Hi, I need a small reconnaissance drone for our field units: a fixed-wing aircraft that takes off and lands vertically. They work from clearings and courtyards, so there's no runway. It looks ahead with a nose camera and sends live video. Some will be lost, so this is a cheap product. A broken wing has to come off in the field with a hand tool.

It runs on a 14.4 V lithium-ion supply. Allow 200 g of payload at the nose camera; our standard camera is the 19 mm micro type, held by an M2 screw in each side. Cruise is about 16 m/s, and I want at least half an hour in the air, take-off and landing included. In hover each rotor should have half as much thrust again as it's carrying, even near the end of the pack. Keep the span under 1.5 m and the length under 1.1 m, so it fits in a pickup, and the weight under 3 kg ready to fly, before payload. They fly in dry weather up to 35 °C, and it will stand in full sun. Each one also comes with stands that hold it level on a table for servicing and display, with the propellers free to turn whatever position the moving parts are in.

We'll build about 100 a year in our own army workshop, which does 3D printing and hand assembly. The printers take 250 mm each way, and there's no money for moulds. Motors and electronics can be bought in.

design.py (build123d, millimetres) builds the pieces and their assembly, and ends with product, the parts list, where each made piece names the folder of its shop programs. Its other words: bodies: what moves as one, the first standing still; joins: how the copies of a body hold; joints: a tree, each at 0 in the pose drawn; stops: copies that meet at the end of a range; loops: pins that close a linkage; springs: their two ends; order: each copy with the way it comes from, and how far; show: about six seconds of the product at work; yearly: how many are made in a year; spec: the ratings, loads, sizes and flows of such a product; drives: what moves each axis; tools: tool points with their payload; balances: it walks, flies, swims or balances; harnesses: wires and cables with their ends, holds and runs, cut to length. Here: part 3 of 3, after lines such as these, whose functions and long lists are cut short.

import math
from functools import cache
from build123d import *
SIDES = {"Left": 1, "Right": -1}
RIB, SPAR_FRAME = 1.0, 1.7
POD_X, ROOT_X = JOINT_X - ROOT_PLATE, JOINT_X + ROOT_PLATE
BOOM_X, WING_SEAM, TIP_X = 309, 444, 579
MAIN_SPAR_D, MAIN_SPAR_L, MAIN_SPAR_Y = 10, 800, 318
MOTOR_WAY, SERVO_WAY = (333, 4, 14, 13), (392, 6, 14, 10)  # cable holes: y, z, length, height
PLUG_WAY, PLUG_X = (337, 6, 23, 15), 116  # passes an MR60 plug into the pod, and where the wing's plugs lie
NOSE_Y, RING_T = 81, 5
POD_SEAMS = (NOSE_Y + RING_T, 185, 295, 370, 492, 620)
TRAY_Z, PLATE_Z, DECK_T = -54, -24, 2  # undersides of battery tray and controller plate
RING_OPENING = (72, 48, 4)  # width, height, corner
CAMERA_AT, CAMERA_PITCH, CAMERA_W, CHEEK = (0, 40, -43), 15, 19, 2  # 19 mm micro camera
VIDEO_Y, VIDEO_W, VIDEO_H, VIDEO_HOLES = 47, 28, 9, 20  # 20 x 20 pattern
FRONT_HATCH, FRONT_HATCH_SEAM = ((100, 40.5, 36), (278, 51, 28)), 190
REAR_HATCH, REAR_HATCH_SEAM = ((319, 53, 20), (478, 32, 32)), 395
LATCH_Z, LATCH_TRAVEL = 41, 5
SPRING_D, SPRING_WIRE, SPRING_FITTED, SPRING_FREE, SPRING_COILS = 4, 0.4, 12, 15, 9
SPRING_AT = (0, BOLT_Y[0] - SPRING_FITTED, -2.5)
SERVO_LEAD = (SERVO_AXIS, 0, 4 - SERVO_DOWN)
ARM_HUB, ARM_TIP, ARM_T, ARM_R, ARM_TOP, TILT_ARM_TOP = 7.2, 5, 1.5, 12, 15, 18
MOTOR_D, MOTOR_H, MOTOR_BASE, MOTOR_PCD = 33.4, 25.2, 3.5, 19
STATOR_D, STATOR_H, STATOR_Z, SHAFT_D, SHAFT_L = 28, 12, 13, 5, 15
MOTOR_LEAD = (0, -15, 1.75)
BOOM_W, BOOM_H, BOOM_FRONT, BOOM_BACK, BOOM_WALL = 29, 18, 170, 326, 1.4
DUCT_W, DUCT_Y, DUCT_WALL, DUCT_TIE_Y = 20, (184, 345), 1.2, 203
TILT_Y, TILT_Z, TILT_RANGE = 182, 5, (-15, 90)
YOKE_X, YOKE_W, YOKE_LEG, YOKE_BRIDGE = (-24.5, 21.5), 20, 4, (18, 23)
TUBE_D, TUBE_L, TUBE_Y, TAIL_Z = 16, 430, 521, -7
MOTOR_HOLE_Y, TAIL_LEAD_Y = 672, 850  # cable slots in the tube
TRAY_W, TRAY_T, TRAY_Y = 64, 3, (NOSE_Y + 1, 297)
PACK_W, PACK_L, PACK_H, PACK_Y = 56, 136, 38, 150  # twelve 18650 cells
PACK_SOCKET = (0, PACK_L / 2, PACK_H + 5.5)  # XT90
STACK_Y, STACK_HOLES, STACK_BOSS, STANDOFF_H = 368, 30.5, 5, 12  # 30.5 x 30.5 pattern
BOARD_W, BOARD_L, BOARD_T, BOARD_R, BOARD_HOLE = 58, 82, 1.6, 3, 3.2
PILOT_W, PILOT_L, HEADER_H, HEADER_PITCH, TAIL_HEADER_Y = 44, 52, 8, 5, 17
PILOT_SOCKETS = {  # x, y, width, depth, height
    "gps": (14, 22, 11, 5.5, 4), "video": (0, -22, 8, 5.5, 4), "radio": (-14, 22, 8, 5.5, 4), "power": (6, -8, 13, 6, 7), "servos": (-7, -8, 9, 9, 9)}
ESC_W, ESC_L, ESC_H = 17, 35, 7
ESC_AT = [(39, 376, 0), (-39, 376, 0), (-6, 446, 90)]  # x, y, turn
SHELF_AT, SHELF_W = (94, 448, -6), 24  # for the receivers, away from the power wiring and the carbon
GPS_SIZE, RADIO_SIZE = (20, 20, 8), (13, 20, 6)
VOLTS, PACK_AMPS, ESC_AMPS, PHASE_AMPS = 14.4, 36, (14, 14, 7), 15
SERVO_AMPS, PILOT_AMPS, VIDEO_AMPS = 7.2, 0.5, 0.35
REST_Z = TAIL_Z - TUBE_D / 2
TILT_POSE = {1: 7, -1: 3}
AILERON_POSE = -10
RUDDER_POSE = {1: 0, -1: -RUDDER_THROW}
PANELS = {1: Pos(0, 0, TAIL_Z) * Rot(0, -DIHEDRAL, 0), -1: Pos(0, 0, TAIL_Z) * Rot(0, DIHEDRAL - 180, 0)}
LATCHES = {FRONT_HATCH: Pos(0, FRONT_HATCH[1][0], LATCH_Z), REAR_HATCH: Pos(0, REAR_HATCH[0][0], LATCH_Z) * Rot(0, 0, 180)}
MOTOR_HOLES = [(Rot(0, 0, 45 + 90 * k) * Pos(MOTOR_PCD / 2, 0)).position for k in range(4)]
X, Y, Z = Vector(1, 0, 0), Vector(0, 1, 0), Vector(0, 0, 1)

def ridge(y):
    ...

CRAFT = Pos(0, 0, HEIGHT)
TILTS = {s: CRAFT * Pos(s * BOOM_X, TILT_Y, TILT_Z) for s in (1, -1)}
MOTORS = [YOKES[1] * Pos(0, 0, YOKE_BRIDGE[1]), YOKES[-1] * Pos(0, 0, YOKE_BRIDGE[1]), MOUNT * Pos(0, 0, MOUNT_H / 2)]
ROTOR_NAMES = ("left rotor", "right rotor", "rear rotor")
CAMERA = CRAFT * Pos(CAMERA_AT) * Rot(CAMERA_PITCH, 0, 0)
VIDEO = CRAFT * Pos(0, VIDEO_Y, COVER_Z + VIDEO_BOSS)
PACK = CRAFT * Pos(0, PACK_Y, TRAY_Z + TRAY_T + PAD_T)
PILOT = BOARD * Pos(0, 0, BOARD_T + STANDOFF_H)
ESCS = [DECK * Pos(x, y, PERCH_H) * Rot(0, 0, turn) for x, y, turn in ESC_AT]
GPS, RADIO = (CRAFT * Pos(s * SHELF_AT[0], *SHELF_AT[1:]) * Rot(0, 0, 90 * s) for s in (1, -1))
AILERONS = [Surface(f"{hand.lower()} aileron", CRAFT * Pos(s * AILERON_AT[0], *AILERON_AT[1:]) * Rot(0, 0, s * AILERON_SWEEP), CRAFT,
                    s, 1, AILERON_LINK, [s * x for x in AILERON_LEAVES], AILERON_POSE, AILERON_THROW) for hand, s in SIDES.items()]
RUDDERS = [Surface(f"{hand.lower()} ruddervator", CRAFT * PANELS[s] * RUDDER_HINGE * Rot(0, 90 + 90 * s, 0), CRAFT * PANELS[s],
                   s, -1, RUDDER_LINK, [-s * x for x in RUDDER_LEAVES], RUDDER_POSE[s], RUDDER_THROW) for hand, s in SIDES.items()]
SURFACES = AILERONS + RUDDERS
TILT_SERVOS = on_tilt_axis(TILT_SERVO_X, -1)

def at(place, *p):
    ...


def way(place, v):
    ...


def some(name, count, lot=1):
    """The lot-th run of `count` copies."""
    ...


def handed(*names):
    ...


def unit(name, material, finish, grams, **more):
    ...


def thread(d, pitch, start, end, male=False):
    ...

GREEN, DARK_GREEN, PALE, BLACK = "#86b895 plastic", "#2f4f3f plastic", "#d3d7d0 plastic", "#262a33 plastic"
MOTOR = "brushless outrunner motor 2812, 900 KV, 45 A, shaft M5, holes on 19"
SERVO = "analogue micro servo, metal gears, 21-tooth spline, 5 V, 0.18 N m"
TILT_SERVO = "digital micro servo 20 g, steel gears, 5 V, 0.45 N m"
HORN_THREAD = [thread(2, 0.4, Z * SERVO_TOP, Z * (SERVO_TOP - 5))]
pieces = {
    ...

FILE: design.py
    "Rear spar": unit("carbon fibre tube 8 x 6 x 600", "carbon fibre", "black plastic", 20),
    "Outer spar": unit("carbon fibre tube 6 x 4 x 430", "carbon fibre", "black plastic", 10.5),
    "Tail spar": unit("carbon fibre tube 4 x 3 x 255", "carbon fibre", "black plastic", 2.1),
    "Tip pin": unit("carbon fibre tube 4 x 3 x 20", "carbon fibre", "black plastic", 0.2),
    "Short tail spar": unit("carbon fibre tube 4 x 3 x 55", "carbon fibre", "black plastic", 0.5),
    "Tail tube": unit("carbon fibre tube 16 x 14 x 430, slotted to order", "carbon fibre", "black plastic", 31),
    "Motor base": unit(MOTOR, "aluminium 7075", "black anodised", 8, threads=[thread(3, 0.5, p, p + Z * MOTOR_BASE) for p in MOTOR_HOLES]),
    "Motor stator": unit(MOTOR, "copper on silicon steel", "copper", 38),
    "Motor bell": unit(MOTOR, "aluminium and steel", "black anodised", 30, threads=[thread(SHAFT_D, 0.8, Z * MOTOR_H, Z * (MOTOR_H + SHAFT_L), True)]),
    "Propeller CCW": unit("three-blade propeller 10 x 5, anticlockwise", "pa6, glass-filled", BLACK, 16),
    "Propeller CW": unit("three-blade propeller 10 x 5, clockwise", "pa6, glass-filled", BLACK, 16),
    "Servo case": unit(SERVO, "pa6, glass-filled", "black plastic", 12.7),
    "Servo output": unit(SERVO, "brass", "brass", 0.7, threads=HORN_THREAD),
    "Servo arm": unit("splined arm 21 teeth, 12 mm, hole opened to 2.45", "pa6", "white plastic", 0.3),
    "Tilt servo case": unit(TILT_SERVO, "aluminium and pa6", "black anodised", 19),
    "Tilt servo output": unit(TILT_SERVO, "steel", "steel", 1, threads=HORN_THREAD),
    "Tilt horn": unit("splined arm 21 teeth, 12 mm, long hub", "pa6, glass-filled", "black plastic", 0.5),
    **{name: unit("set of three polyester hinge leaves 20 x 25 x 0.15", "PET", "white plastic", 0.3, flexible=True)
       for name in handed("aileron hinge", "ruddervator hinge")},
    "Battery": unit("lithium-ion battery pack 4S3P 18650, 14.4 V 8.4 Ah, 35 A cells, with 120 A protection board and thermistor, XT90", "lithium-ion cells in PVC", "blue plastic", 600),
    "Battery strap": unit("hook-and-loop strap 20 x 250", "nylon fabric", "black fabric", 5, flexible=True),
    "Cable tie": unit("cable tie 2.5 x 100", "nylon", "white plastic", 0.3, flexible=True),
    "Damped standoff": unit("anti-vibration standoff M3 x 12 + 6, male-female", "brass", "brass", 1.5,
                            threads=[thread(3, 0.5, Z * 0, Z * -6, True), thread(3, 0.5, Z * STANDOFF_H, Z * (STANDOFF_H - 6))]),
    "Flight controller": unit("flight controller F405, 5 V 1.5 W, with gyro, accelerometer, barometer, nine outputs and a separate servo rail", "FR4", "#1b2a4a plastic", 14),
    "Speed controller": unit("brushless speed controller 45 A, 3-6S, DShot, 3.5 mm bullet sockets", "FR4 in heat-shrink", "red plastic", 9),
    "Satellite receiver": unit("GNSS receiver M10 with compass, 5 V 0.25 W", "FR4 and ceramic", "#c9b08a plastic", 8),
    "Radio receiver": unit("radio receiver 2.4 GHz with ceramic aerial, 5 V 0.5 W", "FR4 in heat-shrink", "black plastic", 2),
    "Video transmitter": unit("video transmitter 5.8 GHz with aerial, 7-26 V 4 W, pit mode, 5 V output for the camera, 20 x 20", "aluminium and FR4", "black anodised", 14),
    "Camera": unit("micro camera 19 mm, 5 V 1 W", "ABS and glass", "grey plastic", 9,
                   threads=[thread(2, 0.4, X * s * CAMERA_W / 2, X * s * (CAMERA_W / 2 - 4)) for s in (1, -1)]),
}


# ---------------------------------------------------------------- bodies, joints, joins and order

bodies, joints, loops, drives, joins, stops, springs, groups = {"airframe": []}, [], [], [], [], [], [], []


def join(how, first, *others):
    joins.extend([first, other, how] for other in others)


def hinge(name, on, place, axis, members, **more):
    bodies[name] = members
    joints.append({"name": name, "type": "hinge", "on": on, "moves": name, "at": at(place), "axis": way(place, axis), **more})


def put(names, side=None, travel=30, **more):
    step = {"put": [names] if isinstance(names, str) else names, **more}
    return step if side is None else step | {"from": list(side), "travel": travel}


def group(name, *steps):
    groups.append({"group": name, "steps": list(steps)})
    return "@" + name


# Rotors
PROPELLERS = ("Propeller CCW-1", "Propeller CW-1", "Propeller CCW-2")
for k, (name, on, place, propeller) in enumerate(zip(ROTOR_NAMES, ("left tilt", "right tilt", "airframe"), MOTORS, PROPELLERS), 1):
    if on != "airframe":
        s = (1, -1)[k - 1]
        hinge(on, "airframe", TILTS[s], X, [*(f"{n}-{k}" for n in ("Tilt yoke", "Tilt horn", "Tilt horn screw", "Tilt servo output", "Bearing outer ring", "Motor base", "Motor stator")),
                                           *some("Motor screw", 4, k)], range=[v - TILT_POSE[s] for v in TILT_RANGE])
        drives.append({"joint": on, "by": [f"Tilt servo case-{k}", f"Tilt servo output-{k}"], "rated": 0.15, "peak": 0.45, "speed": 400})
    hinge(name, on, place, Z, [f"Motor bell-{k}", propeller, f"Propeller nut-{k}"])
    drives.append({"joint": name, "by": [f"Motor stator-{k}", f"Motor bell-{k}"], "rated": 0.24, "peak": 0.45, "speed": 15100 * 6})  # at 24 and 45 A; speed without load


def motor_steps(k):  # the four screws go in with threadlocker
    place = MOTORS[k - 1]
    return put([f"Motor {n}-{k}" for n in ("base", "stator", "bell")], way(place, Z)), put(some("Motor screw", 4, k), way(place, -Z), 45)


# Control surfaces, each with its servo
HALVES = [(f"{hand} aileron outer-1", f"{hand} aileron inner-1") for hand in SIDES] + [(f"Ruddervator outer-{k}", f"Ruddervator inner-{k}") for k in (1, 2)]
CARRIERS = [(f"{hand} wing 3-1", f"{hand} wing 2-1") for hand in SIDES] + [(f"Tail panel outer-{k}", f"Tail panel inner-{k}") for k in (1, 2)]
RODS = some("Aileron pushrod", 2) + some("Tail pushrod", 2)
for k, (f, (outer, inner), (outer_fin, inner_fin), rod, tipward) in enumerate(zip(SURFACES, HALVES, CARRIERS, RODS, (X, -X, -X, X)), 1):
    leaves, horn, servo = f"{f.name.capitalize()} hinge-1", f"Control horn-{k}", [f"Servo case-{k}", f"Servo output-{k}"]
    stopper, keeper = f"Linkage stopper-{k}", f"Pushrod keeper-{k}"
    hinge(f.name, "airframe", f.hinge, X, [inner, outer, horn], range=f.range, flexes=leaves)
    # Arm and pushrod turn only as far as the surface's range lets them
    hinge(f"{f.name} servo", "airframe", f.hinge * Pos(0, -f.link), X, [servo[1], f"Servo arm-{k}", f"Servo arm screw-{k}"])
    hinge(f"{f.name} pushrod", f"{f.name} servo", f.rod, X, [rod, stopper, f"Stopper screw-{k}", f"Stopper nut-{k}", keeper])
    loops.append({"between": [f"{f.name} pushrod", f.name], "at": at(f.horn, 0, 0, -ARM_R), "axis": way(f.hinge, X)})
    drives.append({"joint": f.name, "by": servo, "rated": 0.06, "peak": 0.18, "speed": 600})
    join("glue", inner, outer)
    join("glue", inner_fin, outer_fin)
    join("glue", leaves, inner_fin, outer_fin, inner, outer)
    join("glue", horn, outer if f in AILERONS else inner)
    join("press", keeper, rod)
    group(f"{f.name} link", put(stopper), put(rod, way(f.rod, Y)), put(f"Stopper screw-{k}", way(f.rod, X)))
    group(f.name, put(inner), put(outer, way(f.hinge, tipward)), put(horn, way(f.horn, -Z)), put(leaves, way(f.horn, -Y)))
    group(f"{f.name} servo", put(servo), put(f"Servo arm-{k}", way(f.servo, Z)), put(f"Servo arm screw-{k}", way(f.servo, Z)))


def link_steps(k):
    """Stopper and pushrod enter arm and horn sideways, together; neutral is trimmed at the stopper's screw."""
    f = SURFACES[k - 1]
    behind = [way(f.rod, X * -4), way(f.hinge, Z * -30)]
    return (put(f"@{f.name} link", path=[way(f.rod, X * 6), behind[1]]),
            put(f"Stopper nut-{k}", path=behind), put(f"Pushrod keeper-{k}", path=behind))


# Booms, wings and tail panels
for k, (hand, s) in enumerate(SIDES.items(), 1):
    side, out, aileron, rudder = hand.lower(), X * s, AILERONS[k - 1], RUDDERS[k - 1]
    wing_1, wing_2, wing_3, tip, boom, cover = (f"{hand} {n}-1" for n in ("wing 1", "wing 2", "wing 3", "wing tip", "boom", "servo cover"))
    join("glue", f"Tilt yoke-{k}", f"Tilt horn-{k}")
    join("press", f"Tilt yoke-{k}", f"Bearing outer ring-{k}")
    join("glue", wing_1, wing_2, boom, f"Root plate-{k + 2}")
    join("glue", wing_2, boom)
    join("glue", f"Tip pin-{k}", wing_3, tip)
    join("glue", wing_3, tip)
    join("glue", f"Outer spar-{k}", wing_1, boom, wing_2, wing_3, tip)
    join("glue", f"Tail panel inner-{k}", "Tail hub front-1", "Tail hub rear-1", f"Tail spar-{k}", f"Short tail spar-{k}", f"Servo case-{k + 2}")
    join("glue", f"Tail panel outer-{k}", f"Tail tip-{k}", f"Tail spar-{k}")
    join("glue", f"Tail spar-{k}", "Tail hub rear-1", "Tail tube-1")
    join("glue", f"Short tail spar-{k}", "Tail hub front-1")
    yoke = group(f"{side} yoke", put(f"Tilt yoke-{k}"), *motor_steps(k))
    group(f"{side} boom", put(boom), put(f"Axle screw-{k}", -out, 50), put(f"Axle nut-{k}", out), put(f"Axle washer-{k}", out),
          put([f"Tilt servo case-{k}", f"Tilt servo output-{k}"], -out), put(f"Tilt servo screw-{k}", -out),
          put(f"Tilt servo nut-{k}", -Y), put(f"Tilt servo bolt-{k}", -out),
          put(yoke, turn={"at": at(TILTS[s], s * (YOKE_X[1] - YOKE_LEG / 2), 0, -4), "axis": [0, s, 0], "angle": 30}, path=[[s * 14, 0, 0], [0, 0, 40]]),
          put(f"Tilt horn-{k}", -out), put(f"Tilt horn screw-{k}", -out),
          put([f"Bearing inner ring-{k}", f"Bearing outer ring-{k}"], out), put(f"Axle nut-{k + 2}", out))
    group(f"{side} servo cover", put(cover), put(f"@{aileron.name} servo", Z), put(some("Servo screw", 2, k), way(aileron.servo, Z)))
    group(f"{side} wing", put(wing_1), put(f"Root plate-{k + 2}", -out), put(f"@{side} boom", out, 50), put(f"Outer spar-{k}", out, 170),
          put(wing_2, out, 300), put(wing_3, out, 160), put(f"Tip pin-{k}", out), put(tip, out),
          put(f"@{aileron.name}", path=[[s * 0.7, 14, 0], [0, 0, 40]]),
          put(f"@{side} servo cover", -Z), put(some("Servo cover screw", 3, k), -Z), *link_steps(k))
    span = way(PANELS[s], X)
    group(f"{side} tail panel", put(f"Tail panel inner-{k}"), put(f"Tail panel outer-{k}", span), put(f"Tail tip-{k}", span),
          put(f"@{rudder.name}", way(rudder.hinge, Y), 50))

# Tail
join("glue", "Tail hub front-1", "Tail tube-1", "Tail hub rear-1")
join("glue", "Tail hub rear-1", "Tail tube-1", "Tail cone-1")
join("clamp", "Rear motor mount-1", "Tail tube-1")
join("press", "Mount pin-1", "Rear motor mount-1", "Tail tube-1")
join("press", "Rear motor mount-1", "Clamp insert-1")  # knurled and melted in
group("rear lift unit", put("Rear motor mount-1"), put("Clamp insert-1", -X), *motor_steps(3))
group("tail", put("Tail tube-1"), put("Tail hub front-1", Y, 200), put("Tail hub rear-1", Y, 80), put("Tail cone-1", Y),
      put("@rear lift unit", -Y, 220), put("Mount pin-1", X, 40), put("Clamp screw-1", X),
      *[step for k, (s, f) in enumerate(zip((1, -1), RUDDERS), 1) for step in (
          put([f"Tail spar-{k}", f"Short tail spar-{k}"], way(f.hinge, X * -s)),
          put(f"@{f.name.split()[0]} tail panel", way(f.hinge, X * -s), 240),
          put(f"@{f.name} servo", path=[way(f.hinge, Z * -14), [0, 0, 40]]),
          *link_steps(k + 2))])

for k, (name, hatch, latch_half, other_half) in enumerate((("front", FRONT_HATCH, "aft", "fore"), ("rear", REAR_HATCH, "fore", "aft")), 1):
    place, latch, slide = CRAFT * LATCHES[hatch], f"{name} latch", f"Latch slide-{k}"
    latch_half, other_half = (f"{name.title()} hatch {n}-1" for n in (latch_half, other_half))
    bodies[latch] = [slide]
    joints.append({"name": latch, "type": "slide", "on": "airframe", "moves": latch, "at": at(place, SPRING_AT), "axis": way(place, -Y), "range": [0, LATCH_TRAVEL]})
    stops.extend({"joint": latch, "at": end, "between": [slide, latch_half]} for end in (0, LATCH_TRAVEL))
    springs.append({"copy": f"Latch spring-{k}", "from": ["airframe", at(place, SPRING_AT)], "to": [latch, at(place * Pos(0, SPRING_FITTED), SPRING_AT)]})
    join("glue", latch_half, other_half, f"Latch guide-{k}")
    group(latch, put(f"Latch guide-{k}"), put(f"Latch spring-{k}", Z), put(slide, Z))
    group(f"{name} hatch", put(latch_half), put(other_half, way(place, -Y)), put(f"@{latch}", -Z))

# Nose and equipment
join("press", "Nose ring-1", *some("Nose insert", 4))  # knurled and melted in
join("press", "Controller plate-1", *some("Stack insert", 4))  # knurled and melted in
# Speed controllers and receivers sit on double-sided tape, which peels off
join("glue", "Controller plate-1", *some("Speed controller", 3))
join("glue", "Left fuselage 4-1", "Satellite receiver-1")
join("glue", "Right fuselage 4-1", "Radio receiver-1")
join("glue", "Battery tray-1", "Grip pad-1", "Nose ring-1", "Fuselage 1-1")
join("tie", "Battery-1", *some("Battery strap", 2))
join("tie", "Battery tray-1", *some("Battery strap", 2))
for k in (1, 2, 3):
    join("tie", f"Cable tie-{k}", f"Speed controller-{k}")
group("nose", put("Nose-1"), put("Camera-1", path=[[0, -14, -2], [0, -10, -8], [0, -40, -10]]), put("Camera screw-1", X, 50), put("Camera screw-2", -X, 50),
      put("Video transmitter-1", Z, 50), put(some("Transmitter screw", 4), Z, 50), put("Nose cover-1", Z, 40), put(some("Nose cover screw", 4), Z))
group("controller plate", put("Controller plate-1"), put(some("Stack insert", 4), Z))

# Fuselage
join("glue", "Nose ring-1", "Fuselage 1-1")
join("clamp", "Tube socket-1", "Tail tube-1")
for n, spars in ((2, []), (3, ["Main spar-1"]), (4, ["Rear spar-1"]), (5, [])):  # the dry spar keeps the bores in line while the glue sets
    join("glue", f"Left fuselage {n}-1", f"Right fuselage {n}-1")
    group(f"section {n}", put(f"Right fuselage {n}-1"), put(f"Left fuselage {n}-1", X), *[put(spar, X, 560) for spar in spars])

for k, hand in enumerate(SIDES, 1):
    second, third, fourth, fifth = (f"{hand} fuselage {n}-1" for n in (2, 3, 4, 5))
    join("glue", second, "Fuselage 1-1", third, "Battery tray-1")
    join("glue", third, fourth, f"Root plate-{k}", f"Wing retainer-{k}", "Controller plate-1")
    join("glue", fourth, fifth, f"Root plate-{k}", f"Wing retainer-{k + 2}", "Controller plate-1")
    join("glue", fifth, "Tube socket-1")
for k in (1, 2, 3, 4):
    join("press", f"Wing retainer-{k}", f"Wing insert-{k}")  # knurled and melted in

# The aircraft lies in the forks of its three stands
for k, name in enumerate(("Left boom-1", "Right boom-1", "Tail tube-1"), 1):
    join("rests", name, f"Stand-{k}")


def hatch_step(name, edge, turn):
    """A hatch goes in tongue first, and is swung down until its latch snaps under the keeper."""
    return put(f"@{name} hatch", turn={"at": at(CRAFT, 0, edge, ridge(edge) - 3), "axis": [1, 0, 0], "angle": turn},
               path=[[0, math.copysign(6, turn), 2], [0, 0, 40]])


def through_hatch(name, across, lift):
    """Electronics go in and out through the rear hatch, once the fuselage is glued."""
    return put(name, path=[[0, 0, lift], [across, 0, 0], [0, 0, 70]])


order = groups + [
    put("@section 3"), put("@controller plate", Y, 90), put("@section 4", Y, 110),
    *[step for k, s in ((1, 1), (2, -1)) for step in (put(f"Root plate-{k}", X * s, 260), put([f"Wing retainer-{k}", f"Wing retainer-{k + 2}"], X * s))],
    put(some("Wing insert", 2), Z), put(some("Wing insert", 2, 2), -Z),
    put("@section 5", Y), put("Tube socket-1", Y, 110),
    put("@section 2", -Y), put("Fuselage 1-1", -Y), put("Nose ring-1", -Y), put(some("Nose insert", 4), -Y),
    put("Battery tray-1", -Y, 230), put("Grip pad-1", path=[[0, 0, 10], [0, FRONT_HATCH_SEAM + 1 - PACK_Y, 0], [0, 0, 110]]),
    through_hatch("Satellite receiver-1", -SHELF_AT[0], 2), through_hatch("Radio receiver-1", SHELF_AT[0], 2),
    *[through_hatch(f"Speed controller-{k}", -x, 5) for k, (x, _, _) in enumerate(ESC_AT, 1)], put(some("Cable tie", 3), in_place="tied"),
    put("Power board-1", Z, 80), put(some("Damped standoff", 4), Z, 80), put("Flight controller-1", Z, 60), put(some("Stack screw", 4), Z, 60),
    put("@tail", Y, 130), put("Collar nut-1", -X), put("Collar screw-1", X),
    put("@left wing", X, 260), put("@right wing", -X, 260),
    put(some("Front wing screw", 2), Z), put(some("Rear wing screw", 2), -Z),
    put("@nose", -Y), put(some("Nose screw", 4), -Y, 60),
    put("Battery-1", path=[[0, 0, 1], [0, FRONT_HATCH_SEAM + 1 - PACK_Y, 0], [0, 0, 110]]), put(some("Battery strap", 2), in_place="tied"),
    hatch_step("front", FRONT_HATCH[0][0], 6), hatch_step("rear", REAR_HATCH[1][0], -6),
    *[step for k, (place, propeller) in enumerate(zip(MOTORS, PROPELLERS), 1) for step in (put(propeller, way(place, Z), 20), put(f"Propeller nut-{k}", way(place, Z)))],
    put(some("Stand", 3), -Z),  # the aircraft is lowered onto them
]


# ---------------------------------------------------------------- wiring
# VBAT, 14.4 V from the battery's XT90 (the plug is the main switch, the pack's 120 A protection board the fuse).
#   The power board shares it among three 45 A speed controllers, each with its motor on three 3.5 mm bullet plugs.
#   Hover at 2.8 kg with the payload: 10.4 N and 0.19 N m at each front rotor, 6.8 N at the rear one, 36 A in all.
#   Full throttle, with the pack's sag: 15.6 N at each front rotor, 13.6 N on a spent pack; 33 A a motor on a full one.
# SERVO_5V, 8 A from a converter of its own: six servos on three-wire leads, by the flight controller's servo rail.
# +5V from a second converter: flight controller and both receivers, 0.5 A. A stalled servo can't pull it down.
# VIDEO, VBAT behind a 1 A fuse: through the flight controller to the transmitter, which feeds the camera
#   and stays in its cool pit mode until the aircraft is armed.
# The flight controller's nine outputs: tilt servo, aileron servo and speed controller on each side; both tail servos
#   and the rear speed controller behind. The radio's disarm switch stops the motors.

harnesses = []
SERVO_WIRES, TILT_WIRES = ((("GND", "brown", stalled), ("SERVO_5V", "red", stalled), ("PWM", "orange", 0.01)) for stalled in (0.8, 2))
SERIAL_WIRES = (("GND", "black", 0.1), ("+5V", "red", 0.1), ("TX", "yellow", 0.01), ("RX", "white", 0.01), ("SDA", "green", 0.01), ("SCL", "blue", 0.01))
MOTOR_WIRES = [(net, "black", PHASE_AMPS) for net in "UVW"]
PHASES = [(net, colour, PHASE_AMPS) for net, colour in zip("UVW", ("blue", "yellow", "orange"))]


def here(*p):
    return at(CRAFT, *p)


def end(copy, by, place, p, out, row, **more):
    return {"on": copy, "by": by, "at": at(place, p), "out": way(place, out), "row": way(place, row), **more}


def pads(ref):
    return {"board": "Power board-1", "ref": ref, "out": list(Z)}


def hold(p, along, **more):
    return {"at": here(*p), "along": list(along), **more}


def pilot_output(side, k, **more):
    """A header of the flight controller: side 1 left, -1 right, 0 behind; k from -1 to 1."""
    lying = (side * PILOT_W / 2, k * HEADER_PITCH, BOARD_T + HEADER_H / 2), X * side, Z
    upright = (k * HEADER_PITCH, TAIL_HEADER_Y, BOARD_T + HEADER_H), Z, Y
    return end("Flight controller-1", "Dupont 3", PILOT, *(lying if side else upright), keyed="numbered sleeves", **more)


def pilot_socket(name, by):
    x, y, *_, high = PILOT_SOCKETS[name]
    return end("Flight controller-1", by, PILOT, (x, y, BOARD_T + high), Z, X)


def servo_lead(copy, place):
    return end(copy, "lead", place, SERVO_LEAD, X, Y, pitch=1.2)


def motor_ends(k):
    return (end(f"Motor base-{k}", "lead", MOTORS[k - 1], MOTOR_LEAD, -Y, X, pitch=3),
            end(f"Speed controller-{k}", "bullet", ESCS[k - 1], (0, -ESC_L / 2, ESC_H / 2), -Y, X, pitch=5.5, keyed="wire colours"))


def root_plugs(name, by, s, y, z):
    """A keyed plug pair just inside the pod's root rib: the wing's half, then the pod's."""
    return [{"by": by, "at": here(s * PLUG_X, y, z), "out": list(X * s * out), "row": list(Y), "mates": other, "after": f"@{name.split()[0].lower()} wing", "fitted_in_place": True}
            for out, other in ((1, f"{name} extension.a"), (-1, f"{name} lead.b"))]


def wires(first, second, size, cores, tag=""):
    """Pin for pin; the nets of signals take the tag."""
    return [[net if net in ("GND", "+5V", "SERVO_5V", "VBAT", "VIDEO") else f"{tag} {net}".strip(), f"{first}.{k}", f"{second}.{k}", f"{size} silicone {colour}", amps]
            for k, (net, colour, amps) in enumerate(cores, 1)]


def lead(name, after, first, run, second, size, cores, holds=None, cover=None, tag="", dressed_from=None):
    """A harness with two ends."""
    via, sleeve = ["a", *run, "b"], {"cover": cover} if cover else {}
    split = via.index(dressed_from or "b")
    runs = [{"via": via[:split + 1], **sleeve}] + ([{"via": via[split:], "dressed": True, **sleeve}] if dressed_from else [])
    harnesses.append({"name": name, "after": after, "ends": {"a": first, "b": second}, "holds": holds or {}, "runs": runs,
                      "wires": wires("a", "b", size, cores, tag)})


# On the controller plate
for k, (name, s, ref) in enumerate((("Left", 1, "J2"), ("Right", -1, "J3"), ("Rear", 0, "J4")), 1):
    esc, place, outer = f"Speed controller-{k}", ESCS[k - 1], s or 1
    lead(f"{name} ESC supply", "Damped standoff-4", pads(ref),
         [72, here(s * 19, 409, -5), here(s * 26, 421, -11), here(s * 37, 411, -15)] if s else [104, here(-38, 433, -14), here(-14, 424, -12), here(-1, 409, -5)],
         end(esc, "lead", place, (-3 * outer, ESC_L / 2, ESC_H / 2), Y, X * -outer, pitch=4),
         "AWG14", (("VBAT", "red", ESC_AMPS[k - 1]), ("GND", "black", ESC_AMPS[k - 1])))
    harnesses.append({
        "name": f"{name} ESC signal", "after": "Stack screw-4",
        "ends": {"esc": end(esc, "lead", place, (6 * outer, ESC_L / 2, ESC_H / 2), Y, X, pitch=1.2), "pilot": pilot_output(s, abs(s))},
        "runs": [{"via": ["esc", *([56, here(s * 49, 403, -9), here(s * 48, 384, 1)] if s else [100, here(-28, 445, -5), here(-14, 415, 16), here(0, 395, 26)]), "pilot"], "cover": "twisted"}],
        "wires": [["GND", "esc.1", "pilot.1", "AWG28 silicone black", 0.01], [f"{name} DSHOT", "esc.2", "pilot.3", "AWG28 silicone white", 0.01]]})
lead("Autopilot supply", "Stack screw-4", pads("J5"), [66, here(15, 335, 14), here(9, 352, 24)], pilot_socket("power", "JST XH 4"), "AWG22",
     (("VIDEO", "orange", VIDEO_AMPS), ("SENSE", "white", 0.01), ("GND", "black", PILOT_AMPS + VIDEO_AMPS), ("+5V", "red", PILOT_AMPS)))
lead("Servo supply", "Stack screw-4", pads("J6"), [66, here(-21, 336, 17), here(-11, 353, 27)], pilot_socket("servos", "JST VH 2"), "AWG18",
     (("SERVO_5V", "red", SERVO_AMPS), ("GND", "black", SERVO_AMPS)), cover="twisted")
lead("Satellite lead", "Stack screw-4", end("Satellite receiver-1", "lead", GPS, (0, GPS_SIZE[1] / 2, 2), Y, X, pitch=1.2),
     [112, here(55, 442, 0), here(30, 415, 16), here(18, 397, 20)], pilot_socket("gps", "JST GH 6"), "AWG28", SERIAL_WIRES, cover="twisted", tag="GNSS")
lead("Radio lead", "Stack screw-4", end("Radio receiver-1", "lead", RADIO, (0, RADIO_SIZE[1] / 2, 3), Y, X, pitch=1.2),
     [112, here(-55, 442, 0), here(-30, 415, 16), here(-18, 397, 20)], pilot_socket("radio", "JST GH 4"), "AWG28", SERIAL_WIRES[:4], cover="twisted", tag="Radio")
lead("Battery lead", "Damped standoff-4", pads("J1"), [140, here(-4, 330, 13), here(-4, 312, 17)], end("Battery-1", "XT90", PACK, PACK_SOCKET, Y, X, after="Battery strap-2"),
     "AWG10", (("VBAT", "red", PACK_AMPS), ("GND", "black", PACK_AMPS)), cover="twisted")

# In the nose
TRAY_TOP = TRAY_Z + TRAY_T + 1.2
lead("Camera lead", "Transmitter screw-4", end("Camera-1", "JST SH 3", CAMERA, (0, CAMERA_W / 2, 3), Y, X), [42, here(2, 70, -28)],
     end("Video transmitter-1", "JST SH 3", VIDEO, (3.5, VIDEO_W / 2, 4), Y, X), "AWG28",
     (("GND", "black", 0.2), ("5V", "red", 0.2), ("CVBS", "yellow", 0.01)), cover="twisted", tag="Camera")
lead("Video lead", "Nose screw-4", end("Video transmitter-1", "JST SH 4", VIDEO, (-3.5, VIDEO_W / 2, 4), Y, X),
     [60, "front", 112, "frame", 88, here(-38, 240, -51), "rear", 65, "plate", 75, here(-16, 335, 0), here(-8, 340, 14)], pilot_socket("video", "JST SH 4"), "AWG28",
     (("GND", "black", VIDEO_AMPS), ("VIDEO", "red", VIDEO_AMPS), *SERIAL_WIRES[2:4]), cover="twisted", tag="Video",
     holds={"front": hold((1.2 - RING_OPENING[0] / 2, NOSE_Y + RING_T / 2, -14), Y, by="glue", on="Nose ring-1"),
            "frame": hold((-38, POD_SEAMS[1] - RIB / 2, TRAY_Z + 1.2), Y, by="glue", on="Fuselage 1-1"),
            "rear": hold((-26, 268, TRAY_TOP), Y, by="tape", on="Battery tray-1"),
            "plate": hold((-22, 308, PLATE_Z + DECK_T + 1.2), Y, by="tape", on="Controller plate-1")})

# Through the wings: motor and tilt servo by the boom's duct and the cell behind the main spar, the aileron servo further aft.
# Each lead ends in a plug at the wing's root; the pod's extensions have the slack to be drawn out and plugged there.
DUCT_Z = REST_Z + DUCT_WALL + 3.5


def through_boom(s, aside, up):
    x, (y, z) = s * (BOOM_X + aside), MOTOR_WAY[:2]
    return [here(x, MAIN_SPAR_Y - 3 + aside, DUCT_Z + up), here(x - s * 4, y - 2 + aside / 2, up - 4), *[here(s * x, y + aside / 2, z + up - 1) for x in (BOOM_X - 24, ROOT_X + 5)]]


def motor_lead(name, after, motor, splice, plug, holds, runs):
    """The motor's own leads are cut short, and thicker wire goes on inside the airframe."""
    harnesses.append({"name": f"{name} motor lead", "after": after, "ends": {"a": motor, "splice": splice, "b": plug}, "holds": holds, "runs": runs,
                      "wires": wires("a", "splice", "AWG16", MOTOR_WIRES, name) + wires("splice", "b", "AWG14", PHASES, name)})


for k, (hand, s) in enumerate(SIDES.items(), 1):
    x, side = s * BOOM_X, hand.lower()
    motor, socket = motor_ends(k)
    in_wing, in_pod = root_plugs(f"{hand} motor", "MR60 3", s, 334, 1)
    motor_lead(hand, f"@{side} boom", motor, hold((x, 230, DUCT_Z + 1), Y, by="splice"), in_wing, {"duct": hold((x, DUCT_TIE_Y, DUCT_Z), Y, tie=f"{hand} boom-1")},
               [{"via": ["a", 112, here(x - s * 3, 144, 8), here(x - s * 3, 168, -17), "duct", 27.5, "splice"], "cover": "braid"},
                {"via": ["splice", 278, *through_boom(s, 0, 1), "b"], "cover": "twisted", "dressed": True}])
    lead(f"{hand} motor extension", "Cable tie-3", in_pod, [125, here(s * 88, 340, -2), here(s * 80, 358, -8), here(s * 66, 350, -13), here(s * 56, 330, -14)], socket,
         "AWG14", PHASES, cover="twisted", tag=hand)

    in_wing, in_pod = root_plugs(f"{hand} tilt", "JST SM 3", s, 352, 11)
    lead(f"{hand} tilt lead", f"@{side} boom", servo_lead(f"Tilt servo case-{k}", TILT_SERVOS[k - 1]),
         [22, here(x + s * 6, 172, -1), "under", 342, *through_boom(s, 6.5, 4.5)], in_wing, "AWG26", TILT_WIRES,
         holds={"under": hold((x + s * 6, TILT_Y, TILT_Z - BOOM_H / 2 - 1.3), Y, by="tape", on=f"{hand} boom-1")},
         cover="twisted", tag=f"{hand} tilt", dressed_from="under")
    lead(f"{hand} tilt extension", "Stack screw-4", in_pod, [112, here(s * 88, 340, 13), here(s * 70, 328, 13), here(s * 56, 356, 6)], pilot_output(s, -1),
         "AWG26", TILT_WIRES, cover="twisted", tag=f"{hand} tilt")

    in_wing, in_pod = root_plugs(f"{hand} aileron", "JST SM 3", s, SERVO_WAY[0], 3)
    lead(f"{hand} aileron lead", f"@{side} servo cover", servo_lead(f"Servo case-{k}", AILERONS[k - 1].servo),
         [345, *[here(s * x, *SERVO_WAY[:2]) for x in (470, WING_SEAM, BOOM_X)], "root", 24], in_wing, "AWG26", SERVO_WIRES, cover="twisted", tag=f"{hand} aileron",
         holds={"root": hold((s * (ROOT_X + RIB / 2), SERVO_WAY[0], SERVO_WAY[1] - SERVO_WAY[3] / 2 + 1.3), X * -s, by="glue", on=f"{hand} wing 1-1")})
    lead(f"{hand} aileron extension", "Stack screw-4", in_pod, [118, here(s * 92, 400, 8), here(s * 76, 405, -10), here(s * 68, 385, -10), here(s * 56, 371, 0)], pilot_output(s, 0),
         "AWG26", SERVO_WIRES, cover="twisted", tag=f"{hand} aileron")

# Through the tail tube: the leads hang out of its front end, go ahead of it into the socket, and are plugged under the rear hatch
motor, socket = motor_ends(3)
motor_lead("Rear", "Clamp screw-1", motor, hold((0, 612, TAIL_Z - 2), -Y, by="splice"), socket | {"after": "Collar screw-1"}, {},
           [{"via": ["a", 94, here(0, MOTOR_HOLE_Y, 1), here(0, MOTOR_HOLE_Y - 25, TAIL_Z - 2), "splice"], "cover": "braid"},
            {"via": ["splice", 205, here(0, POD_SEAMS[4], TAIL_Z - 2), here(12, 474, -12), here(34, 468, -14), here(42, 455, -15), "b"], "cover": "twisted"}])
for k, (hand, s) in enumerate(SIDES.items(), 1):
    lead(f"{hand} tail lead", f"@{RUDDERS[k - 1].name} servo", servo_lead(f"Servo case-{k + 2}", RUDDERS[k - 1].servo),
         [505, at(CRAFT * PANELS[s], 12, TAIL_LEAD_Y, 0), *[here(s * 4, y, TAIL_Z + 3.3) for y in (TAIL_LEAD_Y - 18, POD_SEAMS[4])], here(s * 5, 430, 18), here(s * 6, 394, 28)],
         pilot_output(0, s, after="Collar screw-1"), "AWG26", SERVO_WIRES, cover="twisted", tag=f"{hand} tail")


# ---------------------------------------------------------------- show

def flying(tilts, turns, rear_turns, roll, tail, seconds):
    move = {"left tilt": tilts[0] - TILT_POSE[1], "right tilt": tilts[1] - TILT_POSE[-1],
            "left rotor": 360 * turns, "right rotor": -360 * turns, "rear rotor": 360 * rear_turns,
            "left aileron": roll - AILERON_POSE, "right aileron": -roll - AILERON_POSE,
            "left ruddervator": tail[0] - RUDDER_POSE[1], "right ruddervator": tail[1] - RUDDER_POSE[-1]}
    return {"move": move, "seconds": seconds, "steady": True}


show = [
    flying((0, 0), 2, 2, 0, (0, 0), 0.8),
    flying((15, -15), 4, 4, 0, (0, 0), 0.7),
    flying((45, 45), 6, 6, 0, (0, 0), 0.8),
    flying((90, 90), 9, 7, 0, (0, 0), 1.0),
    flying((90, 90), 11, 7, 20, (-30, -30), 0.7),
    flying((90, 90), 13, 7, -20, (30, 30), 0.8),
    flying((0, 0), 17, 10, 0, (0, 0), 1.4),
]

product = {
    "name": "Tilt-tricopter fixed-wing VTOL drone, 1340 span",
    "yearly": 100,
    "pieces": pieces,
    "bodies": bodies,
    "joins": joins,
    "joints": joints,
    "loops": loops,
    "stops": stops,
    "springs": springs,
    "drives": drives,
    "tools": [{"on": "Camera-1", "at": at(CAMERA, 0, -CAMERA_W), "payload_kg": 0.2}],  # a gimbal camera's weight
    "balances": True,
    "harnesses": harnesses,
    "order": order,
    "show": show,
    # Printed and wired it flies at 2600, balanced at y 335, and its drive is sized for that; the stands print at 390.
    # The set is over its budget of 2650.
    "spec": {"grams": 2990, "size": [1340, 990, None], "volts": VOLTS},
}
